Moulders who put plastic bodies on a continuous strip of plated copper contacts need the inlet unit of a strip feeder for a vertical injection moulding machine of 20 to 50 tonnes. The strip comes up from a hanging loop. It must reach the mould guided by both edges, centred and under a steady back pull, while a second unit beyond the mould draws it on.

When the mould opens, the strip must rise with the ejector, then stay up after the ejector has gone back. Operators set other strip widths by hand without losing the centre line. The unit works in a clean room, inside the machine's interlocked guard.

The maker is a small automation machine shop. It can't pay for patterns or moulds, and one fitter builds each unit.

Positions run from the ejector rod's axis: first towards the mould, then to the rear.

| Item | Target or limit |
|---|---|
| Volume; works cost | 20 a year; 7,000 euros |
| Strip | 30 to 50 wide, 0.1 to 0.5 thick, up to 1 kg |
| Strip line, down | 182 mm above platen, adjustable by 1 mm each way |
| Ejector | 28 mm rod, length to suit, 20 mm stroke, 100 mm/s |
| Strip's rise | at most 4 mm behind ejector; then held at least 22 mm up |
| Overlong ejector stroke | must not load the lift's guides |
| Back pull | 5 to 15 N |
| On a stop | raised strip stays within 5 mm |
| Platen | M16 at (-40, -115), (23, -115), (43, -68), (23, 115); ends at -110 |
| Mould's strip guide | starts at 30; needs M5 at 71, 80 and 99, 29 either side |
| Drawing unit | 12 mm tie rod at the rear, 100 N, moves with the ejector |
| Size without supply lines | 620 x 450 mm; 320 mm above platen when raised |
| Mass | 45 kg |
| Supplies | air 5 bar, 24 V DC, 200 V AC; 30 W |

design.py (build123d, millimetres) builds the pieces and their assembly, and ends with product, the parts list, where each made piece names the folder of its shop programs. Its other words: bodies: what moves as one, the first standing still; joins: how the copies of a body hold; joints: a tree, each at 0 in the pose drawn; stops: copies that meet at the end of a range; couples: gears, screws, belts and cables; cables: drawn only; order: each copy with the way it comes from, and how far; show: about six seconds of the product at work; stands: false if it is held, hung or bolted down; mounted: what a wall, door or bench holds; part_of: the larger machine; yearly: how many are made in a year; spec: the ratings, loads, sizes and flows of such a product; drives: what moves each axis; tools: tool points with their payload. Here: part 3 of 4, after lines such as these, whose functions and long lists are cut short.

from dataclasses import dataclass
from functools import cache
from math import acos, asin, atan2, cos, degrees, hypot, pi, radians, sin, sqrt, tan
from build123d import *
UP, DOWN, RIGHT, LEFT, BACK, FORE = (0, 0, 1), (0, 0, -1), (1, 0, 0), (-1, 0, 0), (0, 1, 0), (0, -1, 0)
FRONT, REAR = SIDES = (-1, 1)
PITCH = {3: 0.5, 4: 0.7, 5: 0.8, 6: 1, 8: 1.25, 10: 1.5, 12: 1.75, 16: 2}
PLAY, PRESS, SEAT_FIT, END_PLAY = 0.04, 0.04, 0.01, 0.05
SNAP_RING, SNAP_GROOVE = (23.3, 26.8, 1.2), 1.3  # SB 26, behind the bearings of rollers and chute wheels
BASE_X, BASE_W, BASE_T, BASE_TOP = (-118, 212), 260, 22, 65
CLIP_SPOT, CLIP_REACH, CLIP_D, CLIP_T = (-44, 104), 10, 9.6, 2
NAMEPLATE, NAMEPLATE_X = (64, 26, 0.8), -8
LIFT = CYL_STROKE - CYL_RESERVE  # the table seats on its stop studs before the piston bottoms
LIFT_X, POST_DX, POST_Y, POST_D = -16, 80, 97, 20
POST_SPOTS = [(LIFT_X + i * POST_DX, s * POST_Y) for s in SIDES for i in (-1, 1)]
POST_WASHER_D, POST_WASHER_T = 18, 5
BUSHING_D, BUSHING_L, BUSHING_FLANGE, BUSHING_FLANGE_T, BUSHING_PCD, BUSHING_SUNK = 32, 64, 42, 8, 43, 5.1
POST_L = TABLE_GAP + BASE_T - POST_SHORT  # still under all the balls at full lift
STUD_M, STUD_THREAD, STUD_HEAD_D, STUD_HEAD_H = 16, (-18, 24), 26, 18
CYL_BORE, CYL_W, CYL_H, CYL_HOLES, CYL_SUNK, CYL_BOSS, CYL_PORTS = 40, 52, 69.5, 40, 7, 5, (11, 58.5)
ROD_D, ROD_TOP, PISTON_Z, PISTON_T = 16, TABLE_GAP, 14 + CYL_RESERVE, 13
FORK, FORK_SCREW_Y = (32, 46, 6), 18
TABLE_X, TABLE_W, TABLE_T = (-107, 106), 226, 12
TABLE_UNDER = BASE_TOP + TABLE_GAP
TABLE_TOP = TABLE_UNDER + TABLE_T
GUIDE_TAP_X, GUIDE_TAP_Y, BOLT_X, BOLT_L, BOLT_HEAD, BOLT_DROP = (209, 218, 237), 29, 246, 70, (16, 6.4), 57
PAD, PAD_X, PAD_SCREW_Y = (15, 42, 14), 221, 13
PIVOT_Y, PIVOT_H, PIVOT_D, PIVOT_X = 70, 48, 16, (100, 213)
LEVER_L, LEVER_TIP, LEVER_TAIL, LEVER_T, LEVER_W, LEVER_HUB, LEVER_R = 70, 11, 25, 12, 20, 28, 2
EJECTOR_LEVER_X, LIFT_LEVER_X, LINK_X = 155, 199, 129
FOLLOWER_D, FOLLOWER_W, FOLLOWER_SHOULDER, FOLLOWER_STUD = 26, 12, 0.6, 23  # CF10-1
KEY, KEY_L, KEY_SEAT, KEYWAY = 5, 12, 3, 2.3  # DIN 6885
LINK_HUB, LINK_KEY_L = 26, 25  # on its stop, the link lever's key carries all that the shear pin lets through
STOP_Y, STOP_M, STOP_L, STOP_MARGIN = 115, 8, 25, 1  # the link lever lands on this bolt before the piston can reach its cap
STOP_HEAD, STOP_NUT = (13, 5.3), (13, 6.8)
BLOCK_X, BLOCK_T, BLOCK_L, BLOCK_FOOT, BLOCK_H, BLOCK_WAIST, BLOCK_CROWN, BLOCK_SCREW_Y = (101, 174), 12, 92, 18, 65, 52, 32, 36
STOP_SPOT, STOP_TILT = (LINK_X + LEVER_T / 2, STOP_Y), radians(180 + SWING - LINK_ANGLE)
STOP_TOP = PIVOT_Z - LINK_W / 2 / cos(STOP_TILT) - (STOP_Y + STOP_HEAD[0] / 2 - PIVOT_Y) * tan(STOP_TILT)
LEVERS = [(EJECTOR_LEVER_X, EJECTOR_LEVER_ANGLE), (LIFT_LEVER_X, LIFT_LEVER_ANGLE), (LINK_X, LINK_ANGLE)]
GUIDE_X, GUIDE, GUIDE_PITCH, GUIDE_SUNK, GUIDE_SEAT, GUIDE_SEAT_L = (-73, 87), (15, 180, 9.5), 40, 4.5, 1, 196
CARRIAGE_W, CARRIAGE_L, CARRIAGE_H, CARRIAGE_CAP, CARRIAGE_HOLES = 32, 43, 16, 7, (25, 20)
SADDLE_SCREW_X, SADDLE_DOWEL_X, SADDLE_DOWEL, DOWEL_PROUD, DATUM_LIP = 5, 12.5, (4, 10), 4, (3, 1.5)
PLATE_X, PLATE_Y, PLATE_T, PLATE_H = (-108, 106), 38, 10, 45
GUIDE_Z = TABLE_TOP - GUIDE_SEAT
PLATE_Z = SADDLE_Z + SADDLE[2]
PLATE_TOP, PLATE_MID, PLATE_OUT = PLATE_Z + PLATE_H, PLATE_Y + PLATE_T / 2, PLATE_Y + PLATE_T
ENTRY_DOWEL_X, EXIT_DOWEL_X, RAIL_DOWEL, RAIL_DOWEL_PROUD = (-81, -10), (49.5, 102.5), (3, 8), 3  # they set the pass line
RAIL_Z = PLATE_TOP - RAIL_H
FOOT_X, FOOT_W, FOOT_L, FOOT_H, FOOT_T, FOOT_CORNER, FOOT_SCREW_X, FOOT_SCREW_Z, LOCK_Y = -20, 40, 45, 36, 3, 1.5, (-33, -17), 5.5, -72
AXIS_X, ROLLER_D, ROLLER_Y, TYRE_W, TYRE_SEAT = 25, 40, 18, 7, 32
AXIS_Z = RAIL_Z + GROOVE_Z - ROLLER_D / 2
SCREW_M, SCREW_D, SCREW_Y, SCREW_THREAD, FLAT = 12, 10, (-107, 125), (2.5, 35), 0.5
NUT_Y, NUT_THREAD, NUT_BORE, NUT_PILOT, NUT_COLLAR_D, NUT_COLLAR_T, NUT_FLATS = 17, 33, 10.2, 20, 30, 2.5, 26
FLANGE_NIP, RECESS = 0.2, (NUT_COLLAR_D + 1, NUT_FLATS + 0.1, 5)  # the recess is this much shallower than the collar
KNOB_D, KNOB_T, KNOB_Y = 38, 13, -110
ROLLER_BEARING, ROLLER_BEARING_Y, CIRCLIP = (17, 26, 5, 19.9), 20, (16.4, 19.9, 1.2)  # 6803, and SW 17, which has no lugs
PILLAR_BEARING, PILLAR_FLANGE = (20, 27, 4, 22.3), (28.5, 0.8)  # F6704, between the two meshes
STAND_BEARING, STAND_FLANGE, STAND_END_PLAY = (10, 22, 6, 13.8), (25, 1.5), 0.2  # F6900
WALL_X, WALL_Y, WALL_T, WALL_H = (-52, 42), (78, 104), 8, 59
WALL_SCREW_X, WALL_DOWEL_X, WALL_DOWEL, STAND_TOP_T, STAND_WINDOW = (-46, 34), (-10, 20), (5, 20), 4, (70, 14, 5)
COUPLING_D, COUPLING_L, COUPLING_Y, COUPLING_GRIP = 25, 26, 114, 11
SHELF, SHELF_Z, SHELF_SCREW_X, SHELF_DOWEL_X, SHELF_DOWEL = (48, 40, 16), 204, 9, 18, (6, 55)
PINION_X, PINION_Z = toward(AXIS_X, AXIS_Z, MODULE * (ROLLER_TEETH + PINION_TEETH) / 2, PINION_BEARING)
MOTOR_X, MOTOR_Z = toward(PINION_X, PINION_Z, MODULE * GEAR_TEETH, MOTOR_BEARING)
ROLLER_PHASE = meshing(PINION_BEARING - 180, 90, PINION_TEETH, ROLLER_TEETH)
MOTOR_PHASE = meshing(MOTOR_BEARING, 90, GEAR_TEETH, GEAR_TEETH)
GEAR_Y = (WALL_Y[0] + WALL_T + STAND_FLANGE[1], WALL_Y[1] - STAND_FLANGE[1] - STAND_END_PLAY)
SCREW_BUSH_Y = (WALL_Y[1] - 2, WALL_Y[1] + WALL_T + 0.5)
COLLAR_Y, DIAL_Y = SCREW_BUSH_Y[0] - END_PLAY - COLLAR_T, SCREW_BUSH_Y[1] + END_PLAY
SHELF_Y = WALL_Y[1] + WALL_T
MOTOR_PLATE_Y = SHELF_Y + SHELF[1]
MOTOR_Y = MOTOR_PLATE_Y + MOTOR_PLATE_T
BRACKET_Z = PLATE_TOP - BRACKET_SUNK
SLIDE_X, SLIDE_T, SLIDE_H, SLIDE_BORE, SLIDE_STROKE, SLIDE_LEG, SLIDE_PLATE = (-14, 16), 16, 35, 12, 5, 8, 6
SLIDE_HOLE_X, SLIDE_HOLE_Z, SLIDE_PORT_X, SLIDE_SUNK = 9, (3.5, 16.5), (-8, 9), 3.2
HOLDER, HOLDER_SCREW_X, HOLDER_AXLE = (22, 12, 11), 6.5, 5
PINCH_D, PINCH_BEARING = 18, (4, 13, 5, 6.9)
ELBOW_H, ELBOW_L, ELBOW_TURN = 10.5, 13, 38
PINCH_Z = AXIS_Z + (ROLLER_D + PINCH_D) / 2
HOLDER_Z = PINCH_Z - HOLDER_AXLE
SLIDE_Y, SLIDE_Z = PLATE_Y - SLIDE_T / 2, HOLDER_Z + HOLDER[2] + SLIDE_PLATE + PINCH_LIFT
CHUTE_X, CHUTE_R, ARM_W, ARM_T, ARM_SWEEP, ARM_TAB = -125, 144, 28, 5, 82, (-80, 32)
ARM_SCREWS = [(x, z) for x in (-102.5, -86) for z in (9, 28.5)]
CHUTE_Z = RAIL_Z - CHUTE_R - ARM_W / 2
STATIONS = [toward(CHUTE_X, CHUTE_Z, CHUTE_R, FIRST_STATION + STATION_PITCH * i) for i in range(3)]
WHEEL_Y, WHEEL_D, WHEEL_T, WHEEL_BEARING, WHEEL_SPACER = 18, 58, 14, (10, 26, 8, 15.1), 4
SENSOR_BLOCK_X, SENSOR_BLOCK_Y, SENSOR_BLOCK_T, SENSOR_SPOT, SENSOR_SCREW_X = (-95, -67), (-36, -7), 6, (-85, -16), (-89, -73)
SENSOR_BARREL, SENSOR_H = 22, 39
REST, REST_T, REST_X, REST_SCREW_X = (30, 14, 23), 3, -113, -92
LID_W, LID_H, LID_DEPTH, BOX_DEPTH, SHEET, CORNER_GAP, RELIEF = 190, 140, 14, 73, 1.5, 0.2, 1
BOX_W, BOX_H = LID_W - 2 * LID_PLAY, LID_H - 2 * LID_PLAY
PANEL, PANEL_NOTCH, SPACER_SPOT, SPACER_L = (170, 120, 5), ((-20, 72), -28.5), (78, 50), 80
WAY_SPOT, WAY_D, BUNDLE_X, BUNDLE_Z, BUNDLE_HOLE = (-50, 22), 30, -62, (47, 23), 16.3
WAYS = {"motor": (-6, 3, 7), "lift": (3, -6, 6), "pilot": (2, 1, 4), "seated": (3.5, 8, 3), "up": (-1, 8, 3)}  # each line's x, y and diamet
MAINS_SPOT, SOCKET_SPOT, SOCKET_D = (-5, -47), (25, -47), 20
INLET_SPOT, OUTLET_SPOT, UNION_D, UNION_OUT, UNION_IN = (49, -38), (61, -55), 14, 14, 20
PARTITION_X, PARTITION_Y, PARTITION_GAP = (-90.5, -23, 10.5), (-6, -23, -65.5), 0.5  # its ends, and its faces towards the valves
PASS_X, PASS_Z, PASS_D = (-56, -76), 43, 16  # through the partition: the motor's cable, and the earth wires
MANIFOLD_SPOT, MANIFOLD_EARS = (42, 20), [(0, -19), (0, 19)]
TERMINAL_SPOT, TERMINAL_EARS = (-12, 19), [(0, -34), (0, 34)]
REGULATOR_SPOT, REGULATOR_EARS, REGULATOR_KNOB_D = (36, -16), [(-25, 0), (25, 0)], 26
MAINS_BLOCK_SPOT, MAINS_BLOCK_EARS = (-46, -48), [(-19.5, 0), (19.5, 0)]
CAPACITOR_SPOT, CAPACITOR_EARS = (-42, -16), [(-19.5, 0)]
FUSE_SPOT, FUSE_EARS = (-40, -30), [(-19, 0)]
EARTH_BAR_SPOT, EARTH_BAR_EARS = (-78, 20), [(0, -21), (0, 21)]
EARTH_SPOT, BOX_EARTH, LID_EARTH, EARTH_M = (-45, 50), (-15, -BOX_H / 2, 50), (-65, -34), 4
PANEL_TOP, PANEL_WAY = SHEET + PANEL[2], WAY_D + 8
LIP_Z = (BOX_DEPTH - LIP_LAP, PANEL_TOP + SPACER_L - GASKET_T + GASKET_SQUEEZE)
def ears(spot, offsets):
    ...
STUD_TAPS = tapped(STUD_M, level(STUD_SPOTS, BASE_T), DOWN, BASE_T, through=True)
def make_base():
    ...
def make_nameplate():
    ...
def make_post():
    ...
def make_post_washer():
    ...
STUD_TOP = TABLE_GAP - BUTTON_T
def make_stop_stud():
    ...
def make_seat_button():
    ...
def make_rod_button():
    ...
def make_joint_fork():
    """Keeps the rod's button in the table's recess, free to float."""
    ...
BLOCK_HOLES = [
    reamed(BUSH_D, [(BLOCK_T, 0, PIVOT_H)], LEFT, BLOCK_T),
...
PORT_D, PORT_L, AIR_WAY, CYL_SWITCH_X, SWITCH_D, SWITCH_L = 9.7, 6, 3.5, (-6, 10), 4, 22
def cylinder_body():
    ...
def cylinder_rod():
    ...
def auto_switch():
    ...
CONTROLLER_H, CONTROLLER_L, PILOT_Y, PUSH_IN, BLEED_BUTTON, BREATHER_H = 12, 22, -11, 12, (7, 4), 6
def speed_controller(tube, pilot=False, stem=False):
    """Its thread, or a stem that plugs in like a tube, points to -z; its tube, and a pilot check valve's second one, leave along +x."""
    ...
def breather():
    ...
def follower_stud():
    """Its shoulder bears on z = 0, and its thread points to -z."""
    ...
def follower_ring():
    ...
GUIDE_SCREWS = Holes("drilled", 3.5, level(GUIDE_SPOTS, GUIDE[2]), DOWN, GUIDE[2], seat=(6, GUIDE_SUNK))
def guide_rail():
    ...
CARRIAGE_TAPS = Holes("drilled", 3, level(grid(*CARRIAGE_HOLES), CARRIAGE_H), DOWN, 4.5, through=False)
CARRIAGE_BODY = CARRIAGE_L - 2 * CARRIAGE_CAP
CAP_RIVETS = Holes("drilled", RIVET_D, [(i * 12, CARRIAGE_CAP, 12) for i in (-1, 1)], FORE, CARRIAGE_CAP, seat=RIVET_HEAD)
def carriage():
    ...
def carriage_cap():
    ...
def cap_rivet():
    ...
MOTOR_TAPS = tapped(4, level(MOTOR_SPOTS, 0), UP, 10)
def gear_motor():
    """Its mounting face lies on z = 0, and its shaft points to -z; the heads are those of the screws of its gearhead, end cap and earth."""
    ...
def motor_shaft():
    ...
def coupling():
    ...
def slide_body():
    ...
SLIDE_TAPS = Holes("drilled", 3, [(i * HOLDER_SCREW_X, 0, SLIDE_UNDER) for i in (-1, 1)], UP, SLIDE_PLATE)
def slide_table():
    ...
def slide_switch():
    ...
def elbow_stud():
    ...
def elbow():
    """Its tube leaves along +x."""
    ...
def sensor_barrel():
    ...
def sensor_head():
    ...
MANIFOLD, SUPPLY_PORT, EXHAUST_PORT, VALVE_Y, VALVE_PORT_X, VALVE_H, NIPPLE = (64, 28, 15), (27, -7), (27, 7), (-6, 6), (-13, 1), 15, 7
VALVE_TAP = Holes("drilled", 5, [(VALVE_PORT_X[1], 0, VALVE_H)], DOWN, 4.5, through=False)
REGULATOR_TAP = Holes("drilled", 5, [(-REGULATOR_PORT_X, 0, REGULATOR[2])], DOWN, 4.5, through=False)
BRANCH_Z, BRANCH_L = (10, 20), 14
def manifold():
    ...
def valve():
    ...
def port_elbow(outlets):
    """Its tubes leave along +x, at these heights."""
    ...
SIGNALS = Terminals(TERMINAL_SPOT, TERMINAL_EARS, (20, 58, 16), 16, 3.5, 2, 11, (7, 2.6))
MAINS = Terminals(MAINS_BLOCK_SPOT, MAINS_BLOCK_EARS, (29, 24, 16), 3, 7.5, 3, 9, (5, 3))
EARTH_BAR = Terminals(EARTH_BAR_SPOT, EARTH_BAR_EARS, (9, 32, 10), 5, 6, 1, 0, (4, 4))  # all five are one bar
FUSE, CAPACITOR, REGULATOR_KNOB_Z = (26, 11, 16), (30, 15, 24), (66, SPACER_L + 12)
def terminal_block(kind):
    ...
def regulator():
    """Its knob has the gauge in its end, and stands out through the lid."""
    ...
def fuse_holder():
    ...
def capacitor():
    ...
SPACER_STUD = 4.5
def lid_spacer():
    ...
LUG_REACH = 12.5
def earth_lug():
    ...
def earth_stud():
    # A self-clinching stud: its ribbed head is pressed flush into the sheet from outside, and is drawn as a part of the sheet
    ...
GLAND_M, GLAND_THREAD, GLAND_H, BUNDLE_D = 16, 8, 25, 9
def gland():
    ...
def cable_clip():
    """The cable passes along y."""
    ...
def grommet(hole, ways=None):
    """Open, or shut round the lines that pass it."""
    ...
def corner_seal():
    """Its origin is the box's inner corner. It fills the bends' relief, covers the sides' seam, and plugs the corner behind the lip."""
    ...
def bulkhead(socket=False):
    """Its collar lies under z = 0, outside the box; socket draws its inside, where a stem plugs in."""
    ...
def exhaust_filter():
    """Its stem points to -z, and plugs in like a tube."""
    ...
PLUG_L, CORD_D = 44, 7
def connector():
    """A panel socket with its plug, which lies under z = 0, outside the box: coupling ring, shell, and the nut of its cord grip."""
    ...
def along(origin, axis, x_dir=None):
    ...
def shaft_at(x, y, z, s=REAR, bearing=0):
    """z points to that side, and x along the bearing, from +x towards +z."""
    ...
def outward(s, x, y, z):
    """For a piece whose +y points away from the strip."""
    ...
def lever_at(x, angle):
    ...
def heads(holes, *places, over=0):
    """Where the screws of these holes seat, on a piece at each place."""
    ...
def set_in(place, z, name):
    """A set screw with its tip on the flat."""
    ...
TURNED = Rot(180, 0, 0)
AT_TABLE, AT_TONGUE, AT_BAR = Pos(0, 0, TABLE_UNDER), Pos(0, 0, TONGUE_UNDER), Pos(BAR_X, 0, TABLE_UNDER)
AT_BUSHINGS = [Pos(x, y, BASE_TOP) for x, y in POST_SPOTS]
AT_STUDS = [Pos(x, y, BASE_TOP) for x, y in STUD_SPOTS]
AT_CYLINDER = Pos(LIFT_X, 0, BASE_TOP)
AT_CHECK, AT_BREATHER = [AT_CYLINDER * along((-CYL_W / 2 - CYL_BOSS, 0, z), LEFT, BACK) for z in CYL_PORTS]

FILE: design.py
AT_THROTTLE = AT_CHECK * along((CONTROLLER_L, 0, CONTROLLER_H), RIGHT, UP)
AT_BLOCKS = [Pos(x, PIVOT_Y, BASE_TOP) for x in BLOCK_X]
AT_LEVERS = [lever_at(*lever) for lever in LEVERS]
AT_KEYS = [place * along((PIVOT_D / 2 - KEY_SEAT, 0, LEVER_T / 2), RIGHT, UP) for place in AT_LEVERS[1:]]
AT_CLAMPS = heads(LEVER_HOLES[2], *AT_LEVERS[:2]) + heads(LINK_HOLES[2], AT_LEVERS[2])
AT_LEVER_EYES = [AT_LEVERS[0] * Pos(LEVER_L, 0, 0) * TURNED, AT_LEVERS[1] * Pos(LEVER_L, 0, LEVER_T)]
AT_FOLLOWERS = [place * Pos(0, 0, WASHER[10][2]) for place in AT_LEVER_EYES]
AT_GUIDES = [Pos(x, 0, GUIDE_Z) for x in GUIDE_X]
AT_CARRIAGES = [Pos(x, s * PLATE_MID, GUIDE_Z) for s in SIDES for x in GUIDE_X]
AT_CAPS = [place * Rot(0, 0, turn) * Pos(0, CARRIAGE_BODY / 2, 0) for place in AT_CARRIAGES for turn in (0, 180)]
AT_SADDLES = [place * Pos(0, 0, CARRIAGE_H) for place in AT_CARRIAGES]
AT_PLATE = {s: Pos(0, s * PLATE_Y, PLATE_Z) for s in SIDES}
AT_RAIL = {s: Pos(0, s * PLATE_Y, RAIL_Z) for s in SIDES}
AT_AXIS = {s: shaft_at(AXIS_X, 0, AXIS_Z, s) for s in SIDES}
AT_FLANGE = {s: AT_AXIS[s] * Pos(0, 0, PLATE_OUT + FLANGE_NIP) for s in SIDES}
AT_ROLLER_BEARINGS = [AT_AXIS[s] * Pos(0, 0, ROLLER_BEARING_Y + k * ROLLER_BEARING[2]) for s in SIDES for k in (0, 1)]
AT_FOOT = Pos(FOOT_X, -PLATE_OUT, TABLE_TOP) * Rot(0, 0, -90)
AT_LOCK = Pos(FOOT_X, LOCK_Y, TABLE_TOP + FOOT_T)
AT_PINION, AT_INPUT = shaft_at(PINION_X, 0, PINION_Z, bearing=90), shaft_at(MOTOR_X, 0, MOTOR_Z, bearing=MOTOR_PHASE)
AT_STAND_BEARINGS = [AT_INPUT * Pos(0, 0, GEAR_Y[0]) * TURNED, *[shaft * Pos(0, 0, GEAR_Y[1]) for shaft in (AT_PINION, AT_INPUT)]]
AT_PILLAR_BEARING = AT_PINION * Pos(0, 0, PINION_SEAT_Y[1]) * TURNED
AT_STAND_TOP = Pos(0, STAND_Y, TABLE_TOP + WALL_H)
AT_SHELF, AT_MOTOR_PLATE, AT_MOTOR = Pos(MOTOR_X, SHELF_Y, SHELF_Z), Pos(MOTOR_X, MOTOR_PLATE_Y, 0), shaft_at(MOTOR_X, MOTOR_Y, MOTOR_Z)
AT_BRACKETS = [Pos(AXIS_X, s * PLATE_MID, BRACKET_Z) for s in SIDES]
AT_SLIDES = [Pos(AXIS_X, s * SLIDE_Y, SLIDE_Z) for s in SIDES]
AT_ELBOWS = [slide * Pos(x, 0, SLIDE_H) * Rot(0, 0, 180 + s * turn) for s, slide in zip(SIDES, AT_SLIDES) for x, turn in zip(SLIDE_PORT_X, (0, ELBOW_TURN))]
AT_HOLDERS = [Pos(AXIS_X, s * SLIDE_Y, HOLDER_Z) for s in SIDES]
AT_PINCH = [along((AXIS_X, s * (SLIDE_Y - HOLDER[1] / 2), PINCH_Z), (0, -s, 0)) for s in SIDES]
AT_PINCH_ROLLERS = [place * Pos(0, 0, WASHER[4][2]) for place in AT_PINCH]
AT_ARMS = [shaft_at(CHUTE_X, s * (PLATE_Y - ARM_T / 2) + ARM_T / 2, CHUTE_Z, FRONT) for s in SIDES]
AT_WHEELS = [shaft_at(x, s * WHEEL_Y, z, s) for s in SIDES for x, z in STATIONS]
AT_WHEEL_BEARINGS = [place * Pos(0, 0, WHEEL_BEARING_Z) for place in AT_WHEELS]
AT_SNAP_RINGS = [AT_AXIS[s] * Pos(0, 0, NUT_SHOULDER + END_PLAY) for s in SIDES] + [place * TURNED * Pos(0, 0, END_PLAY) for place in AT_WHEEL_BEARINGS]
AT_CLIP = Pos(*CLIP_SPOT, BASE_TOP)
AT_SENSOR, AT_REST = Pos(*SENSOR_SPOT, PLATE_TOP), Pos(REST_X, PLATE_Y - RAIL_TAP_Y, PLATE_TOP)
AT_BOX = along((BASE_X[0], 0, LID_H / 2), LEFT, FORE)
AT_PANEL, ON_PANEL = AT_BOX * Pos(0, 0, SHEET), AT_BOX * Pos(0, 0, PANEL_TOP)
AT_LID = ON_PANEL * Pos(0, 0, SPACER_L + SHEET) * TURNED
AT_VALVES = [ON_PANEL * Pos(*MANIFOLD_SPOT) * Pos(0, y, MANIFOLD[2]) * Rot(0, 0, 180) for y in VALVE_Y]
AT_PARTITION = ON_PANEL * along((0, PARTITION_Y[0], 0), FORE, RIGHT)
AT_CORNERS = [AT_BOX * Pos(i * (BOX_W / 2 - SHEET), j * (BOX_H / 2 - SHEET), 0) * Rot(0, 0, 90 * k) for k, (i, j) in enumerate([(-1, -1), (1, -1), (1, 1), (-1, 1)])]
AT_BRANCHES = [*[place * Pos(VALVE_TAP.spots[0]) for place in AT_VALVES], ON_PANEL * Pos(*REGULATOR_SPOT) * Pos(REGULATOR_TAP.spots[0]) * Rot(0, 0, 135)]
AT_GLANDS = [AT_BOX * along(spot, BACK, RIGHT) for spot in GLAND_SPOTS]
AT_EARTH_STUDS = [AT_BOX * along(BOX_EARTH, BACK, RIGHT), AT_LID * Pos(*LID_EARTH) * Rot(0, 0, 180)]
AT_LUGS = [ON_PANEL * Pos(*EARTH_SPOT), *[place * Pos(0, 0, SHEET) for place in AT_EARTH_STUDS]]

if __name__ == "__main__":
    bushing, post, post_washer, stud, button = ball_bushing(), make_post(), make_post_washer(), make_stop_stud(), make_seat_button()
    block, bush, lever, wall, gear = make_bearing_block(), make_pivot_bush(), make_lever(), make_stand_wall(), make_gear()
    datum_saddle, saddle, bracket, holder = make_datum_saddle(), make_saddle(), make_pinch_bracket(), make_roller_holder()
    hub, roller_gear, tyre = make_roller_hub(), make_roller_gear(), make_tyre()

    arm, wheel, spacer = make_chute_arm(), make_chute_wheel(), make_wheel_spacer()
    lip, pan_screw = make_box_lip(), round_head_screw(4, PAN_SCREW_L, 8, 3.1, 2.5)
    assembly = Compound(children=[
        Pos(0, 0, BASE_TOP - BASE_T) * make_base(),  # Base-1
        along((NAMEPLATE_X, -BASE_W / 2, BASE_TOP - NAMEPLATE[1] / 2), FORE, RIGHT) * make_nameplate(),  # Nameplate-1
        *[place * bushing for place in AT_BUSHINGS],  # Ball bushing
        *[place * Pos(0, 0, BUSHING_L - SEAL_T) * ring(POST_D - 2 * SEAL_LIP, SEAL_D, SEAL_T) for place in AT_BUSHINGS],  # Bushing seal
        *[place * screw("Bushing screw") for place in heads(BUSHING_SCREWS, *AT_BUSHINGS)],  # Bushing screw
        *[place * stud for place in AT_STUDS],  # Stop stud
        *[place * Pos(0, 0, STUD_TOP) * button for place in AT_STUDS],  # Seat button
        *[place * ring(*WASHER[STUD_M]) for place in AT_STUDS],  # Stud washer
        *[place * Pos(0, 0, WASHER[STUD_M][2]) * nut(STUD_M) for place in AT_STUDS],  # Stud nut
        AT_CYLINDER * cylinder_body(),  # Lift cylinder-1
        AT_CYLINDER * cylinder_rod(),  # Lift rod-1
        *[AT_CYLINDER * Pos(x, 2.5 - CYL_W / 2, z) * auto_switch() for x, z in zip(CYL_SWITCH_X, (PISTON_Z, PISTON_Z + LIFT))],  # Lift switch
        *[place * screw("Cylinder screw") for place in heads(CYL_SCREWS, AT_CYLINDER)],  # Cylinder screw
        AT_CHECK * speed_controller(6, pilot=True),  # Pilot check valve-1
        AT_THROTTLE * speed_controller(6, stem=True),  # Rise throttle-1
        AT_BREATHER * breather(),  # Breather-1
        AT_CYLINDER * Pos(0, 0, ROD_TOP) * make_rod_button(),  # Rod button-1
        Pos(LIFT_X, 0, TABLE_UNDER - FORK[2]) * make_joint_fork(),  # Joint fork-1
        *[place * screw("Fork screw") for place in heads(FORK_SCREWS, AT_TABLE)],  # Fork screw
        AT_CLIP * cable_clip(),  # Cable clip-1
        AT_CLIP * Pos(0, 0, CLIP_T) * screw("Clip screw"),  # Clip screw-1

        *[place * block for place in AT_BLOCKS],  # Bearing block
        lever_at(BLOCK_X[0] + BLOCK_T, 0) * TURNED * bush,  # Pivot bush-1
        lever_at(BLOCK_X[1], 0) * bush,  # Pivot bush-2
        *[place * spring_washer(6) for place in heads(BLOCK_HOLES[1], *AT_BLOCKS)],  # Block spring washer
        *[place * screw("Block screw") for place in heads(BLOCK_HOLES[1], *AT_BLOCKS, over=SPRING_WASHER[6][2])],  # Block screw
        Pos(*STOP_SPOT, STOP_TOP - STOP_HEAD[1]) * hexagon_bolt(STOP_M, STOP_L, STOP_HEAD),  # Stop bolt-1
        Pos(*STOP_SPOT, BASE_TOP) * nut(STOP_M, *STOP_NUT),  # Stop nut-1
        lever_at(PIVOT_X[0], 0) * make_lever_shaft(),  # Lever shaft-1
        lever_at(LIFT_LEVER_X - PIVOT_SPACER_L, 0) * make_pivot_spacer(),  # Pivot spacer-1
        *[place * lever for place in AT_LEVERS[:2]],  # Lever
        AT_LEVERS[2] * make_link_lever(),  # Link lever-1
        heads(LEVER_HOLES[4], AT_LEVERS[0], over=-LEVER_HUB)[0] * shear_pin(),  # Shear pin-1
        heads(LEVER_HOLES[3], AT_LEVERS[0])[0] * ring(*WASHER[6]),  # Slit washer-1
        AT_KEYS[0] * key(KEY_L),  # Key-1
        AT_KEYS[1] * key(LINK_KEY_L),  # Link key-1
        *[place * spring_washer(6) for place in AT_CLAMPS],  # Clamp spring washer
        *[place * Pos(0, 0, SPRING_WASHER[6][2]) * screw("Clamp screw") for place in AT_CLAMPS],  # Clamp screw
        *[place * follower_stud() for place in AT_FOLLOWERS],  # Follower stud
        *[place * follower_ring() for place in AT_FOLLOWERS],  # Follower ring
        *[place * ring(*WASHER[10]) for place in AT_LEVER_EYES],  # Follower washer
        *[place * TURNED * Pos(0, 0, LEVER_T) * nut(10) for place in AT_LEVER_EYES],  # Follower nut

        AT_TABLE * make_table(),  # Table-1
        *[Pos(x, y, TABLE_UNDER - POST_L) * post for x, y in POST_SPOTS],  # Post
        *[place * post_washer for place in heads(POST_SEATS, AT_TABLE)],  # Post washer
        *[place * spring_washer(6) for place in heads(POST_SEATS, AT_TABLE, over=POST_WASHER_T)],  # Post spring washer
        *[place * screw("Post screw") for place in heads(POST_SEATS, AT_TABLE, over=POST_WASHER_T + SPRING_WASHER[6][2])],  # Post screw
        AT_BAR * make_cross_bar(),  # Cross bar-1
        *[place * screw("Bar screw") for place in heads(BAR_SCREWS, AT_BAR)],  # Bar screw
        AT_TONGUE * make_tongue(),  # Tongue-1
        *[place * screw("Tongue screw") for place in heads(TONGUE_SCREWS, AT_TONGUE)],  # Tongue screw
        AT_TONGUE * Pos(PAD_X, 0, -PAD[2]) * make_lift_pad(),  # Lift pad-1
        *[place * screw("Pad screw") for place in heads(PAD_SCREWS, AT_TONGUE)],  # Pad screw
        AT_TONGUE * Pos(BOLT_X, 0, -BOLT_DROP) * TURNED * hexagon_bolt(10, BOLT_L, BOLT_HEAD),  # Contact bolt-1
        AT_TONGUE * Pos(BOLT_X, 0, 0) * TURNED * nut(10),  # Contact nut-1

        *[place * guide_rail() for place in AT_GUIDES],  # Guide rail
        *[place * screw("Guide screw") for place in heads(GUIDE_SCREWS, *AT_GUIDES)],  # Guide screw
        *[place * carriage() for place in AT_CARRIAGES],  # Carriage
        *[place * carriage_cap() for place in AT_CAPS],  # Carriage cap
        *[place * cap_rivet() for place in heads(CAP_RIVETS, *AT_CAPS)],  # Cap rivet
        *[place * datum_saddle for place in AT_SADDLES[0::2]],  # Datum saddle
        *[place * saddle for place in AT_SADDLES[1::2]],  # Saddle
        *[place * dowel(*SADDLE_DOWEL) for place in heads(SADDLE_DOWELS, *AT_SADDLES, over=DOWEL_PROUD - SADDLE_DOWEL[1])],  # Saddle dowel
        *[place * screw("Saddle screw") for place in heads(SADDLE_SCREWS, *AT_SADDLES)],  # Saddle screw
        *[place * screw("Plate screw") for place in heads(PLATE_SCREWS, *AT_SADDLES)],  # Plate screw
        AT_PLATE[FRONT] * make_front_plate(),  # Front plate-1
        AT_PLATE[REAR] * make_rear_plate(),  # Rear plate-1
        AT_RAIL[FRONT] * make_front_entry_rail(),  # Front entry rail-1
        AT_RAIL[REAR] * make_rear_entry_rail(),  # Rear entry rail-1
        AT_RAIL[FRONT] * make_front_exit_rail(),  # Front exit rail-1
        AT_RAIL[REAR] * make_rear_exit_rail(),  # Rear exit rail-1
        *[place * dowel(*RAIL_DOWEL) for s in SIDES for entry in (True, False) for place in heads(rail_holes(s, entry)[1], AT_RAIL[s], over=RAIL_DOWEL_PROUD - RAIL_DOWEL[1])],  # Rail dowel
        *[place * screw("Rail screw") for s in SIDES for place in heads(rail_screws(s), AT_PLATE[s])],  # Rail screw
        AT_FOOT * make_slotted_foot(),  # Slotted foot-1
        *[place * screw("Foot screw") for place in heads(FOOT_SCREWS, AT_FOOT)],  # Foot screw
        AT_LOCK * ring(*WASHER[6]),  # Lock washer-1
        AT_LOCK * Pos(0, 0, WASHER[6][2]) * spring_washer(6),  # Lock spring washer-1
        AT_LOCK * Pos(0, 0, WASHER[6][2] + SPRING_WASHER[6][2]) * screw("Lock screw"),  # Lock screw-1

        AT_AXIS[REAR] * make_width_screw(),  # Width screw-1
        AT_AXIS[FRONT] * make_front_nut(),  # Front nut-1
        AT_AXIS[REAR] * make_rear_nut(),  # Rear nut-1
        AT_FLANGE[FRONT] * make_front_flange(),  # Front flange-1
        AT_FLANGE[REAR] * make_rear_flange(),  # Rear flange-1
        *[place * screw("Flange screw") for place in heads(FLANGE_SCREWS, *AT_FLANGE.values())],  # Flange screw
        AT_AXIS[REAR] * Pos(0, 0, KNOB_Y) * make_knob(),  # Knob-1
        AT_AXIS[REAR] * Pos(0, 0, SCREW_BUSH_Y[0]) * make_screw_bush(),  # Screw bush-1
        AT_AXIS[REAR] * Pos(0, 0, COLLAR_Y) * make_inner_collar(),  # Inner collar-1
        AT_AXIS[REAR] * Pos(0, 0, DIAL_Y) * make_outer_collar(),  # Outer collar-1
        set_in(AT_AXIS[REAR], SCREW_FLATS[0], "Knob screw") * set_screw(SET_SCREWS["Knob screw"]),  # Knob screw-1
        set_in(AT_AXIS[REAR], SCREW_FLATS[1], "Inner collar screw") * set_screw(SET_SCREWS["Inner collar screw"]),  # Inner collar screw-1
        set_in(AT_AXIS[REAR], SCREW_FLATS[2], "Outer collar screw") * set_screw(SET_SCREWS["Outer collar screw"]),  # Outer collar screw-1

        *[AT_AXIS[s] * hub for s in SIDES],  # Roller hub
        *[shaft_at(AXIS_X, 0, AXIS_Z, s, ROLLER_PHASE) * roller_gear for s in SIDES],  # Roller gear
        *[AT_AXIS[s] * Pos(0, 0, ROLLER_Y) * tyre for s in SIDES],  # Tyre
        *[place * inner_ring(ROLLER_BEARING) for place in AT_ROLLER_BEARINGS],  # Roller inner ring
        *[place * outer_ring(ROLLER_BEARING) for place in AT_ROLLER_BEARINGS],  # Roller outer ring
        *[AT_AXIS[s] * Pos(0, 0, CIRCLIP_Y) * circlip(*CIRCLIP) for s in SIDES],  # Circlip
        *[place * circlip(*SNAP_RING) for place in AT_SNAP_RINGS],  # Snap ring
        AT_PINION * make_pinion_shaft(),  # Pinion shaft-1
        Pos(0, 0, TABLE_TOP) * make_pinion_pillar(),  # Pinion pillar-1
        AT_PILLAR_BEARING * inner_ring(PILLAR_BEARING),  # Pillar inner ring-1
        AT_PILLAR_BEARING * outer_ring(PILLAR_BEARING, flange=PILLAR_FLANGE),  # Pillar outer ring-1
        *[place * screw("Pillar screw") for place in heads(PILLAR_SCREWS, AT_TABLE)],  # Pillar screw
        *[place * dowel(WALL_DOWEL[0] + SEAT_FIT, WALL_DOWEL[1], pull=3) for place in heads(PILLAR_DOWELS, AT_TABLE, over=-TABLE_T)],  # Pillar dowel
        AT_INPUT * make_input_shaft(),  # Input shaft-1
        *[place * Pos(0, 0, GEAR_Y[0]) * gear for place in (AT_PINION, AT_INPUT)],  # Gear
        *[set_in(place, GEAR_FLAT, "Gear screw") * set_screw(SET_SCREWS["Gear screw"]) for place in (AT_PINION, AT_INPUT)],  # Gear screw
        *[Pos(0, y, TABLE_TOP) * wall for y in WALL_Y],  # Stand wall
        *[place * inner_ring(STAND_BEARING) for place in AT_STAND_BEARINGS],  # Stand inner ring
        *[place * outer_ring(STAND_BEARING, flange=STAND_FLANGE) for place in AT_STAND_BEARINGS],  # Stand outer ring
        *[place * screw("Wall screw") for place in heads(WALL_SCREWS, AT_TABLE)],  # Wall screw
        *[place * dowel(WALL_DOWEL[0] + SEAT_FIT, WALL_DOWEL[1], pull=3) for place in heads(WALL_DOWELS, AT_TABLE, over=-TABLE_T)],  # Wall dowel
        AT_STAND_TOP * make_stand_top(),  # Stand top-1
        *[place * screw("Top screw") for place in heads(STAND_TOP_SCREWS, AT_STAND_TOP)],  # Top screw
        AT_INPUT * Pos(0, 0, COUPLING_Y) * coupling(),  # Coupling-1
        AT_SHELF * make_motor_shelf(),  # Motor shelf-1
        *[place * dowel(*SHELF_DOWEL) for place in heads(SHELF_DOWELS, AT_SHELF, over=-(SHELF[1] + SHELF_DOWEL[1]) / 2)],  # Shelf dowel
        AT_MOTOR_PLATE * make_motor_plate(),  # Motor plate-1
        *[place * screw("Shelf screw") for place in heads(SHELF_SCREWS, AT_MOTOR_PLATE)],  # Shelf screw
        AT_MOTOR * gear_motor(),  # Gear motor-1
        AT_MOTOR * motor_shaft(),  # Motor shaft-1
        *[place * screw("Motor screw") for place in heads(MOTOR_SCREWS, AT_MOTOR_PLATE)],  # Motor screw

        *[place * bracket for place in AT_BRACKETS],  # Pinch bracket
        *[place * spring_washer(4) for place in heads(BRACKET_SCREWS, *AT_BRACKETS)],  # Bracket spring washer
        *[place * screw("Bracket screw") for place in heads(BRACKET_SCREWS, *AT_BRACKETS, over=SPRING_WASHER[4][2])],  # Bracket screw
        *[place * slide_body() for place in AT_SLIDES],  # Slide body
        *[place * slide_table() for place in AT_SLIDES],  # Slide table
        *[outward(-s, AXIS_X + 1, -(SLIDE_Y - SLIDE_T / 2 + 1.5), SLIDE_Z + 16) * slide_switch() for s in SIDES],  # Slide switch
        *[place * along((x, s * (SLIDE_SUNK - SLIDE_T / 2), z), (0, -s, 0)) * screw("Slide screw") for s, place in zip(SIDES, AT_SLIDES) for x, z in SLIDE_SPOTS],  # Slide screw
        *[place * elbow_stud() for place in AT_ELBOWS],  # Elbow stud
        *[place * elbow() for place in AT_ELBOWS],  # Elbow
        *[place * holder for place in AT_HOLDERS],  # Roller holder
        *[place * screw("Holder screw") for place in heads(HOLDER_SCREWS, *AT_HOLDERS)],  # Holder screw
        *[place * ring(*WASHER[4]) for place in AT_PINCH],  # Pinch washer
        *[place * inner_ring(PINCH_BEARING) for place in AT_PINCH_ROLLERS],  # Pinch inner ring
        *[place * outer_ring(PINCH_BEARING) for place in AT_PINCH_ROLLERS],  # Pinch outer ring
        *[place * ring(PINCH_BEARING[1], PINCH_D, PINCH_BEARING[2]) for place in AT_PINCH_ROLLERS],  # Pinch tread
        *[place * Pos(0, 0, PINCH_BEARING[2]) * screw("Pinch axle") for place in AT_PINCH_ROLLERS],  # Pinch axle

        *[place * arm for place in AT_ARMS],  # Chute arm
        *[along((x, s * (PLATE_Y - ARM_T), PLATE_Z + z), (0, -s, 0)) * screw("Arm screw") for s in SIDES for x, z in ARM_SCREWS],  # Arm screw
        *[place * wheel for place in AT_WHEELS],  # Chute wheel
        *[place * inner_ring(WHEEL_BEARING) for place in AT_WHEEL_BEARINGS],  # Wheel inner ring
        *[place * outer_ring(WHEEL_BEARING) for place in AT_WHEEL_BEARINGS],  # Wheel outer ring
        *[place * Pos(0, 0, WHEEL_SEAT) * spacer for place in AT_WHEELS],  # Wheel spacer
        *[place * TURNED * round_head_screw(10, 30, 17.5, 5.5, 6) for place in AT_WHEEL_BEARINGS],  # Wheel axle
        *[place * Pos(0, 0, PLATE_Y - WHEEL_Y) * ring(*WASHER[10]) for place in AT_WHEELS],  # Wheel washer
        *[place * Pos(0, 0, PLATE_Y - WHEEL_Y + WASHER[10][2]) * nut(10) for place in AT_WHEELS],  # Wheel nut
        Pos(0, 0, PLATE_TOP) * make_sensor_block(),  # Sensor block-1
        *[place * screw("Sensor screw") for place in heads(SENSOR_SCREWS, Pos(0, 0, PLATE_TOP))],  # Sensor screw
        AT_SENSOR * sensor_barrel(),  # Sensor barrel-1
        AT_SENSOR * sensor_head(),  # Sensor head-1
        AT_SENSOR * Pos(0, 0, SENSOR_BLOCK_T) * ring(*WASHER[8]),  # Sensor washer-1
        AT_SENSOR * Pos(0, 0, SENSOR_BLOCK_T + WASHER[8][2]) * nut(8),  # Sensor nut-1
        AT_REST * make_bundle_rest(),  # Bundle rest-1
        heads(REST_SCREW, AT_REST)[0] * spring_washer(3),  # Rest spring washer-1
        heads(REST_SCREW, AT_REST, over=SPRING_WASHER[3][2])[0] * screw("Rest screw"),  # Rest screw-1

        AT_BOX * make_box(),  # Box-1
        *[AT_BOX * along((0, s * (BOX_H / 2 - SHEET), sum(LIP_Z) / 2), (0, -s, 0), RIGHT) * lip for s in SIDES],  # Box lip
        *[place * corner_seal() for place in AT_CORNERS],  # Corner seal
        AT_PANEL * make_panel(),  # Panel-1
        AT_PARTITION * make_partition(),  # Partition-1
        *[place * round_head_screw(4, PARTITION_SCREW_L, 8, 3.1, 2.5) for place in heads(PARTITION_SCREWS, AT_PARTITION)],  # Partition screw
        *[AT_PARTITION * Pos(spot) * grommet(PASS_D) for spot in PASSES.spots],  # Partition grommet
        *[place * screw("Box screw") for place in heads(BOX_SCREWS, AT_PANEL)],  # Box screw
        AT_BOX * Pos(*WAY_SPOT) * grommet(WAY_D, WAYS.values()),  # Way grommet-1
        *[place * gland() for place in AT_GLANDS],  # Gland
        *[place * TURNED * Pos(0, 0, SHEET) * nut(GLAND_M, 20, 5) for place in AT_GLANDS],  # Gland nut
        AT_BOX * Pos(*SOCKET_SPOT) * connector(),  # Socket-1
        AT_PANEL * Pos(*SOCKET_SPOT) * nut(SOCKET_D, 23, 3),  # Socket nut-1
        AT_BOX * Pos(*MAINS_SPOT) * connector(),  # Mains socket-1
        AT_PANEL * Pos(*MAINS_SPOT) * nut(SOCKET_D, 23, 3),  # Socket nut-2
        AT_BOX * Pos(*INLET_SPOT) * bulkhead(),  # Air inlet-1
        AT_PANEL * Pos(*INLET_SPOT) * nut(UNION_D, 17, 3),  # Inlet nut-1
        AT_BOX * Pos(*OUTLET_SPOT) * bulkhead(socket=True),  # Air outlet-1
        AT_PANEL * Pos(*OUTLET_SPOT) * nut(UNION_D, 17, 3),  # Outlet nut-1
        AT_BOX * Pos(*OUTLET_SPOT, -UNION_OUT) * TURNED * exhaust_filter(),  # Exhaust filter-1
        ON_PANEL * Pos(*MANIFOLD_SPOT) * manifold(),  # Manifold-1
        AT_VALVES[0] * valve(),  # Lift valve-1
        AT_VALVES[1] * valve(),  # Pinch valve-1
        AT_BRANCHES[0] * port_elbow(BRANCH_Z[:1]),  # Pilot elbow-1
        *[place * port_elbow(BRANCH_Z) for place in AT_BRANCHES[1:]],  # Double elbow
        ON_PANEL * Pos(*TERMINAL_SPOT) * terminal_block(SIGNALS),  # Terminal block-1
        ON_PANEL * Pos(*MAINS_BLOCK_SPOT) * terminal_block(MAINS),  # Mains block-1

        ON_PANEL * Pos(*EARTH_BAR_SPOT) * terminal_block(EARTH_BAR),  # Earth bar-1
        ON_PANEL * Pos(*REGULATOR_SPOT) * regulator(),  # Regulator-1
        ON_PANEL * Pos(*CAPACITOR_SPOT) * capacitor(),  # Capacitor-1
        ON_PANEL * Pos(*FUSE_SPOT) * fuse_holder(),  # Fuse holder-1
        *[place * earth_lug() for place in AT_LUGS],  # Earth lug
        *[place * earth_stud() for place in AT_EARTH_STUDS],  # Earth stud
        *[place * Pos(0, 0, EAR_T) * nut(EARTH_M) for place in AT_LUGS[1:]],  # Earth nut
        *[ON_PANEL * Pos(x, y, EAR_T) * pan_screw for x, y in UNIT_SCREW_SPOTS + [EARTH_SPOT]],  # Unit screw
        *[ON_PANEL * Pos(x, y) * lid_spacer() for x, y in SPACER_SPOTS],  # Lid spacer
        AT_LID * make_lid(),  # Lid-1
        AT_LID * Pos(0, 0, SHEET) * make_lid_gasket(),  # Lid gasket-1
        AT_LID * Pos(*KNOB_SPOT) * grommet(KNOB_HOLE),  # Knob grommet-1
        *[place * pan_screw for place in heads(LID_SCREWS, AT_LID)],  # Lid screw
    ])


# ---------------------------------------------------------------- product

def made(name, material="mild steel S235", finish="nickel", **more):
    return {name: {"folder": name.lower().replace(" ", "_"), "material": material, "finish": finish, **more}}


def unit(name, parts):
    """A bought unit's parts: name, then finish, material, grams and threads."""
    return {part: {"bought": name, "finish": finish, "material": material, "grams": grams, **({"threads": list(threads)} if threads else {})}
            for part, (finish, material, grams, *threads) in parts.items()}


def thread(male, d, start, end, pitch=None):
    return {"male": male, "d": d, "pitch": pitch or PITCH[d], "from": [0, 0, start], "to": [0, 0, end]}


def taps(holes):
    return [{"male": False, "d": holes.d, "pitch": holes.pitch or PITCH[holes.d], "from": list(spot), "to": list(Vector(spot) + Vector(holes.way) * holes.depth)} for spot in holes.spots]


def some(name, count, first=1):
    return [f"{name}-{first + k}" for k in range(count)]


def sided(s, **counts):
    """The copies on that side, of pieces that stand count times on each."""
    return [copy for name, count in counts.items() for copy in some(name.replace("_", " "), count, 1 + count * (s == REAR))]


def put(copies, way=UP, travel=100, **more):
    return {"put": [copies] if isinstance(copies, str) else copies, "from": list(way), "travel": travel, **more}


def group(name, steps, way=UP, travel=100):
    return [{"group": name, "steps": steps}, put("@" + name, way, travel)]


def first(*copies):
    return {"put": list(copies)}


def aim(place):
    return [round(v, 4) for v in place.z_axis.direction]


def hinge(name, on, place, **more):
    return {"name": name, "type": "hinge", "on": on, "moves": name, "at": list(place.position), "axis": aim(place), **more}


def slide(name, on, moves, at, axis, travel):
    return {"name": name, "type": "slide", "on": on, "moves": moves, "at": list(at), "axis": list(axis), "range": list(travel)}


def run(d, finish, *points):
    """A cable through (body, point) or (body, point, direction); without one it aims from the point before to the next."""
    spots = [Vector(p[1]) for p in points]
    ways = [Vector(p[2]) if len(p) > 2 else (spots[k + 1] - spots[k]).normalized() + (spots[k] - spots[k - 1]).normalized() for k, p in enumerate(points)]
    return {"d": d, "finish": finish, "through": [[p[0], list(spot), list(way.normalized())] for p, spot, way in zip(points, spots, ways)]}


def boxed(x, y, z, way=None):
    """A cable's point in the box's own coordinates."""
    return ("frame", (AT_BOX * Pos(x, y, z)).position, *([(AT_BOX * Pos(way)).position - AT_BOX.position] if way else []))


def terminal(block, clamp, pole, way):
    x, y = block.clamp_pitch * (clamp - (block.clamps - 1) / 2), block.pitch * (pole - (block.poles - 1) / 2)
    return boxed(block.spot[0] + x, block.spot[1] + y, PANEL_TOP + block.size[2], way)


def mains_pin(dx, dy):
    return boxed(MAINS_SPOT[0] + dx, MAINS_SPOT[1] + dy, 14, UP)


def capacitor_tag(dx):
    return boxed(CAPACITOR_SPOT[0] + dx, CAPACITOR_SPOT[1], PANEL_TOP + CAPACITOR[2], UP)


def motor_core(dx=0, dz=0, way=FORE):
    """Where the motor cable's sheath ends, behind the partition."""
    return boxed(PASS_X[0] + dx, PARTITION_Y[0] - 8, PASS_Z + dz, way)


def through_partition(dx, dz, way=BACK):
    return [boxed(PASS_X[1] + dx, PARTITION_Y[0] - SHEET / 2 + ahead * way[1], PASS_Z + dz, way) for ahead in (-3, 3)]


def manifold_port(port, way):
    return boxed(*ears(MANIFOLD_SPOT, [port])[0], PANEL_TOP + MANIFOLD[2] + NIPPLE, way)


def valve_port(k):
    return "frame", (AT_VALVES[k] * Pos(VALVE_PORT_X[0], 0, VALVE_H + NIPPLE)).position, LEFT


def branch(k, outlet):
    return "frame", (AT_BRANCHES[k] * Pos(BRANCH_L, 0, BRANCH_Z[outlet])).position, AT_BRANCHES[k].x_axis.direction


def controller_mouth(place, y=0):
    return "frame", (place * Pos(CONTROLLER_L, y, CONTROLLER_H)).position, -place.x_axis.direction


def lug(k):
    return "frame", (AT_LUGS[k] * Pos(-LUG_REACH, 0, EAR_T / 2)).position, AT_LUGS[k].x_axis.direction


def fuse_end(i, way):
    return boxed(FUSE_SPOT[0] + i * (FUSE[0] / 2 - 2), FUSE_SPOT[1], PANEL_TOP + FUSE[2], way)


def bundle_end(k, dx=0, dz=0):
    return boxed(BUNDLE_X + dx, BOX_H / 2 - GLAND_THREAD, BUNDLE_Z[k] + dz, BACK)


def through_gland(k):
    return [boxed(BUNDLE_X, BOX_H / 2 + y, BUNDLE_Z[k], FORE) for y in (GLAND_H, -GLAND_THREAD)]


def through_plug(spot):
    return [boxed(*spot, z, DOWN) for z in (-16, -PLUG_L)]


def through_way(line):
    return [boxed(*ears(WAY_SPOT, [WAYS[line][:2]])[0], z, DOWN) for z in (9, -4)]


def elbow_mouth(k):
    place = AT_ELBOWS[k]
    return SIDE_NAME[SIDES[k // 2]] + " side", (place * Pos(ELBOW_L, 0, ELBOW_H)).position, place.x_axis.direction


SIDE_NAME = {FRONT: "front", REAR: "rear"}
LEAD = PITCH[SCREW_M]
STEEL, BRONZE, FREE_CUTTING, C45, ALLOY = "steel", "phosphor bronze", "free-cutting steel 11SMnPb30", "steel C45", "alloy steel 42CrMo4"
CREAM, BRIGHT, WHITE, BLACK, GREY = "#e4e2d6 paint", "zinc steel", "white plastic", "black plastic", "grey plastic"
PORT_PITCH = 0.907  # R 1/8
PORT_THREAD = thread(True, PORT_D, 0, -PORT_L, PORT_PITCH)
S355 = "structural steel S355"
MOTOR_TORQUE, MOTOR_PEAK, GEARHEAD, GEARHEAD_YIELD, MOTOR_RPM = 0.023, 0.07, 7.5, 0.81, 1200  # N m: continuous, and for five minutes
LOCK_ENGAGED = CAP_SCREWS["Lock screw"][1] - SPRING_WASHER[6][2] - WASHER[6][2] - FOOT_T
AIR, AIR_MOST = 0.5, 0.6

pieces = {
    **made("Base"), **made("Nameplate", "aluminium 5052-H32", "#62a8dc paint"), **made("Post", "hardened shaft steel", "chrome"), **made("Post washer", FREE_CUTTING),
    **made("Stop stud", C45), **made("Seat button", ALLOY, "blackened steel"), **made("Rod button", C45), **made("Joint fork"),
    **made("Bearing block"), **made("Pivot bush", "sintered bronze", "bronze"), **made("Pivot spacer", FREE_CUTTING), **made("Lever shaft", C45), **made("Lever", C45), **made("Link lever", C45),
    **made("Table"), **made("Cross bar"), **made("Tongue"), **made("Lift pad", C45), **made("Saddle"), **made("Datum saddle"), **made("Front plate"), **made("Rear plate"),
    **made("Front entry rail", ALLOY, "chrome"), **made("Rear entry rail", ALLOY, "chrome"), **made("Front exit rail", ALLOY, "chrome"), **made("Rear exit rail", ALLOY, "chrome"),
    **made("Slotted foot", S355),
    **made("Width screw", C45, threads=[thread(True, SCREW_M, s * SCREW_THREAD[0], s * SCREW_THREAD[1]) for s in SIDES]),
    **made("Front nut", BRONZE, threads=[thread(False, SCREW_M, NUT_Y, NUT_Y + NUT_THREAD)]),
    **made("Rear nut", BRONZE, threads=[thread(False, SCREW_M, NUT_Y, NUT_Y + NUT_THREAD)]),
    **made("Front flange"), **made("Rear flange"), **made("Knob", "acetal (POM)", BLACK), **made("Screw bush", BRONZE, "bronze"),
    **made("Inner collar", FREE_CUTTING), **made("Outer collar", FREE_CUTTING),
    **made("Roller hub", C45), **made("Roller gear", "acetal (POM)", BLACK),
    **made("Tyre", "TPU", "#c8a23c plastic"), **made("Pinion shaft", C45), **made("Input shaft", C45), **made("Gear", C45),
    **made("Stand wall"), **made("Stand top"), **made("Motor shelf"), **made("Motor plate", "aluminium 6061-T6", "aluminium"),
    **made("Pinch bracket"), **made("Roller holder"), **made("Sensor block"), **made("Bundle rest", S355),
    **made("Chute arm", S355), **made("Chute wheel", "acetal (POM)", WHITE), **made("Wheel spacer", FREE_CUTTING),
    **made("Box", "steel DC01", CREAM), **made("Lid", "steel DC01", CREAM), **made("Panel", finish=BRIGHT),
    **made("Box lip", "steel DC01", CREAM), **made("Lid gasket", "foam", "black rubber"), **made("Partition", "steel DC01", BRIGHT), **made("Pinion pillar"),

    **{name: {"bought": f"ISO4762 M{m}x{length}", "finish": "blackened steel" if name in ("Bar screw", "Pad screw") else BRIGHT} for name, (m, length) in CAP_SCREWS.items()},
    # Set screws in steel, pinch axles and the rod button go in with medium thread-locker; they are listed as plain threads
    **{name: {"bought": f"ISO4026 M4x{length}"} for name, length in SET_SCREWS.items()},
    **{name: {"bought": standard, "finish": BRIGHT} for name, standard in {
        "Stud washer": "ISO7089 M16", "Stud nut": "ISO4032 M16", "Follower washer": "ISO7089 M10", "Contact bolt": f"ISO4017 M10x{BOLT_L}", "Contact nut": "ISO4032 M10",
        "Lock washer": "ISO7089 M6", "Pinch washer": "ISO7089 M4", "Wheel axle": "ISO7380 M10x30", "Wheel washer": "ISO7089 M10", "Wheel nut": "ISO4032 M10",
        "Stop bolt": f"ISO4017 M{STOP_M}x{STOP_L}", "Stop nut": f"ISO4032 M{STOP_M}", "Slit washer": "ISO7089 M6", "Sensor washer": "ISO7089 M8", "Partition screw": f"ISO7045 M4x{PARTITION_SCREW_L}",
        "Earth nut": "ISO4032 M4", "Earth stud": "STUD M4x10", "Sensor nut": "ISO4035 M8x1", "Unit screw": f"ISO7045 M4x{PAN_SCREW_L}", "Lid screw": f"ISO7045 M4x{PAN_SCREW_L}"}.items()},
    "Follower nut": {"bought": "ISO4032 M10x1.25", "finish": "blackened steel"},
    **{name: {"bought": f"ISO2338 {d}x{length}"} for name, (d, length) in (("Saddle dowel", SADDLE_DOWEL), ("Shelf dowel", SHELF_DOWEL), ("Rail dowel", RAIL_DOWEL))},
    **unit("pull dowel DIN 7979 D 5 m6 x 20, tapped M3", {name: (STEEL, STEEL, 3) for name in ("Wall dowel", "Pillar dowel")}),
    **unit("spring washer DIN 127 B 6", {f"{name} spring washer": (BRIGHT, "spring steel", 0.9) for name in ("Post", "Block", "Clamp", "Lock")}),
    **unit("spring washer DIN 127 B 4", {"Bracket spring washer": (BRIGHT, "spring steel", 0.2)}),
    **unit("spring washer DIN 127 B 3", {"Rest spring washer": (BRIGHT, "spring steel", 0.1)}),
    "Gland": {"bought": "GLAND M16", "finish": GREY},
    "Roller inner ring": {"bought": "BEARING 6803"}, "Roller outer ring": {"bought": "BEARING 6803"},
    "Wheel inner ring": {"bought": "BEARING 6000"}, "Wheel outer ring": {"bought": "BEARING 6000", "finish": "blackened steel"},
    **unit("parallel key DIN 6885 A 5 x 5 x 12", {"Key": (STEEL, STEEL, 2)}),
    **unit("parallel key DIN 6885 A 5 x 5 x 25", {"Link key": (STEEL, STEEL, 5)}),
    # It lets go when an overlong stroke drives the link lever onto its stop bolt; the ejector's lever then swings free on the shaft
    **unit("shear pin 5 x 28 with a knurled middle, drawn mild steel, rated 10.3 kN in double shear", {"Shear pin": (STEEL, "cold-heading steel C10C", 4.3)}),
    **unit("snap ring SW 17 for shafts, without lugs", {"Circlip": ("blackened steel", "spring steel", 1)}),
    **unit("snap ring SB 26 for bores", {"Snap ring": ("blackened steel", "spring steel", 1)}),
    **unit("flanged ball bearing F6900ZZ C3 10 x 22 x 6", {"Stand inner ring": (STEEL, STEEL, 3), "Stand outer ring": (STEEL, STEEL, 8)}),
    **unit("flanged ball bearing F6704ZZ 20 x 27 x 4", {"Pillar inner ring": (STEEL, STEEL, 2), "Pillar outer ring": (STEEL, STEEL, 4)}),
    **unit("urethane-covered ball bearing 4 x 18 x 5", {"Pinch inner ring": (STEEL, STEEL, 1), "Pinch outer ring": (STEEL, STEEL, 2), "Pinch tread": ("black rubber", "TPU", 1)}),
    **unit("square-flanged linear ball bushing with pilot, 20 x 32 x 70, sealed", {"Ball bushing": (STEEL, STEEL, 245), "Bushing seal": ("black rubber", "rubber NBR", 1)}),
    **unit("cam follower 26 x 12, stud M10 x 1.25", {"Follower stud": (STEEL, STEEL, 36, thread(True, 10, 12 - FOLLOWER_STUD, -FOLLOWER_STUD, 1.25)), "Follower ring": (STEEL, STEEL, 26)}),
    **unit("miniature linear guide size 15, 180 long, two carriages with retained balls", {
        "Guide rail": (STEEL, STEEL, 170), "Carriage": (STEEL, STEEL, 50, *taps(CARRIAGE_TAPS)), "Carriage cap": (BLACK, "acetal (POM)", 3), "Cap rivet": (STEEL, STEEL, 0.1)}),
    **unit("compact air cylinder, bore 40, stroke 30, with two 24 V switches", {
        "Lift cylinder": ("aluminium", "aluminium", 320, *[{"male": False, "d": PORT_D, "pitch": PORT_PITCH, "from": [-CYL_W / 2 - CYL_BOSS, 0, z], "to": [-CYL_W / 2 - CYL_BOSS + PORT_L + 1, 0, z]} for z in CYL_PORTS]),
        "Lift rod": ("chrome", STEEL, 123, thread(False, 8, ROD_TOP, ROD_TOP - 13)), "Lift switch": (GREY, "PBT-GF30", 3)}),
    **unit("plug-in meter-in speed controller, stem 6, tube 6", {"Rise throttle": (WHITE, "PBT-GF30", 12)}),
    **unit("meter-out speed controller with pilot check valve and manual exhaust button, R 1/8, tube 6, pilot tube 4", {"Pilot check valve": (WHITE, "brass", 30, PORT_THREAD)}),
    **unit("breather with sintered filter, R 1/8", {"Breather": ("brass", "brass", 8, PORT_THREAD)}),
    **unit("compact air slide cylinder, bore 12, stroke 5, with 24 V switch", {
        "Slide body": ("#d5d9dc paint", "aluminium", 45, *[{"male": False, "d": 5, "pitch": PITCH[5], "from": [x, 0, SLIDE_H], "to": [x, 0, SLIDE_H - 4.5]} for x in SLIDE_PORT_X]),
        "Slide table": ("#d5d9dc paint", "aluminium", 25, *taps(SLIDE_TAPS)), "Slide switch": (BLACK, "PBT-GF30", 0.4)}),
    **unit("push-in elbow M5, tube 4", {"Elbow stud": ("brass", "brass", 2, thread(True, 5, 0, -3.5)), "Elbow": (WHITE, "PBT-GF30", 2)}),
    **unit("torque gear motor 200 V 3 W, 60 mm frame, 7.5:1 gearhead, with thermal cut-out", {
        "Gear motor": ("#2f3d52 paint", "aluminium", 1100, *taps(MOTOR_TAPS)), "Motor shaft": (STEEL, STEEL, 17)}),
    **unit("slit clamp coupling 25 x 26, bores 10 and 8", {"Coupling": ("aluminium", "aluminium", 26)}),
    **unit("photoelectric strip sensor M8 x 1, 24 V", {"Sensor barrel": (STEEL, "brass", 8, thread(True, 8, 0, SENSOR_BARREL, 1)), "Sensor head": (BLACK, "PBT-GF30", 3)}),
    **unit("valve manifold with one piped exhaust for valves and pilots, a 5/3 exhaust-centre and a 5/2 solenoid valve, 24 V 0.4 W", {
        "Manifold": ("aluminium", "aluminium", 75), "Lift valve": (WHITE, "PBT-GF30", 55, *taps(VALVE_TAP)), "Pinch valve": (WHITE, "PBT-GF30", 45, *taps(VALVE_TAP))}),
    **unit("miniature air regulator 1 to 7 bar, with backflow check and a gauge in its knob", {"Regulator": (GREY, "aluminium", 130, *taps(REGULATOR_TAP))}),
    **unit("push-in banjo elbow M5, tube 4", {"Pilot elbow": (WHITE, "brass", 5, thread(True, 5, 0, -3.5))}),
    **unit("push-in double elbow M5, two tubes 4", {"Double elbow": (WHITE, "brass", 8, thread(True, 5, 0, -3.5))}),
    **unit("touch-proof fuse holder with a 5 x 20 fuse, T 0.5 A 250 V", {"Fuse holder": (BLACK, "PBT-GF30 V0", 8)}),
    **unit("cushioned P-clip for a 7 mm cable", {"Cable clip": (BRIGHT, STEEL, 4)}),
    **unit("spring terminal block for signals, 16 double poles, with two 3-pole bridges", {"Terminal block": (BLACK, "PBT-GF30 V0", 45)}),
    **unit("touch-proof spring terminal block, 3 poles of 3 clamps, pitch 7.5, 400 V 16 A", {"Mains block": (GREY, "PBT-GF30 V0", 20)}),
    **unit("earth bar, 5 ways", {"Earth bar": ("brass", "brass", 24)}),
    **unit("motor run capacitor 1.5 uF 450 V", {"Capacitor": (BLACK, "PBT-GF30 V0", 20)}),
    **unit("ring terminal M4 with toothed washer, for an earth wire", {"Earth lug": ("tin", "copper", 1)}),
    **unit("hexagon spacer M4 x 80, male and female", {"Lid spacer": ("nickel", "brass", 27, thread(True, 4, 0, -SPACER_STUD), thread(False, 4, SPACER_L, SPACER_L - 10))}),
    **unit("cable entry grommet for a 30 mm hole, pierced for five lines", {"Way grommet": ("black rubber", "rubber CR", 5)}),
    **unit("grommet for a 32 mm hole, bore 26", {"Knob grommet": ("black rubber", "rubber CR", 2)}),
    **unit("grommet for a 16 mm hole, bore 10", {"Partition grommet": ("black rubber", "rubber CR", 1)}),
    **unit("seam sealer, oil-proof, one bead", {"Corner seal": ("#e4e2d6 rubber", "rubber NBR", 1)}),
    **unit("gland lock nut M16 x 1.5", {"Gland nut": (GREY, "PA6", 1, thread(False, GLAND_M, 0, 5, 1.5))}),
    **unit("keyed round panel socket with plug and strain relief, 10 poles, 24 V 2 A", {"Socket": (BLACK, "PA6-GF30 V0", 25, thread(True, SOCKET_D, 0, 14, 1))}),
    **unit("keyed round mains socket with plug and strain relief, 2 poles and leading earth, 250 V 10 A", {"Mains socket": (GREY, "PA6-GF30 V0", 25, thread(True, SOCKET_D, 0, 14, 1))}),
    **unit("panel nut M20 x 1", {"Socket nut": ("nickel", "brass", 4, thread(False, SOCKET_D, 0, 3, 1))}),
    **unit("bulkhead push-in union, tube 6", {"Air inlet": ("nickel", "brass", 20, thread(True, UNION_D, 0, UNION_IN, 1))}),
    **unit("bulkhead push-in union for the exhaust, tube 6", {"Air outlet": ("nickel", "brass", 20, thread(True, UNION_D, 0, UNION_IN, 1))}),
    **unit("plug-in exhaust silencer and mist filter, stem 6", {"Exhaust filter": (WHITE, "PBT-GF30", 8)}),
    **unit("panel nut M14 x 1", {name: ("nickel", "brass", 3, thread(False, UNION_D, 0, 3, 1)) for name in ("Inlet nut", "Outlet nut")}),
}
pieces["Stop stud"]["threads"] = [thread(True, STUD_M, *STUD_THREAD)]
pieces["Base"]["threads"], pieces["Tongue"]["threads"], pieces["Sensor block"]["threads"] = taps(STUD_TAPS), taps(BOLT_TAP), taps(SENSOR_TAP)
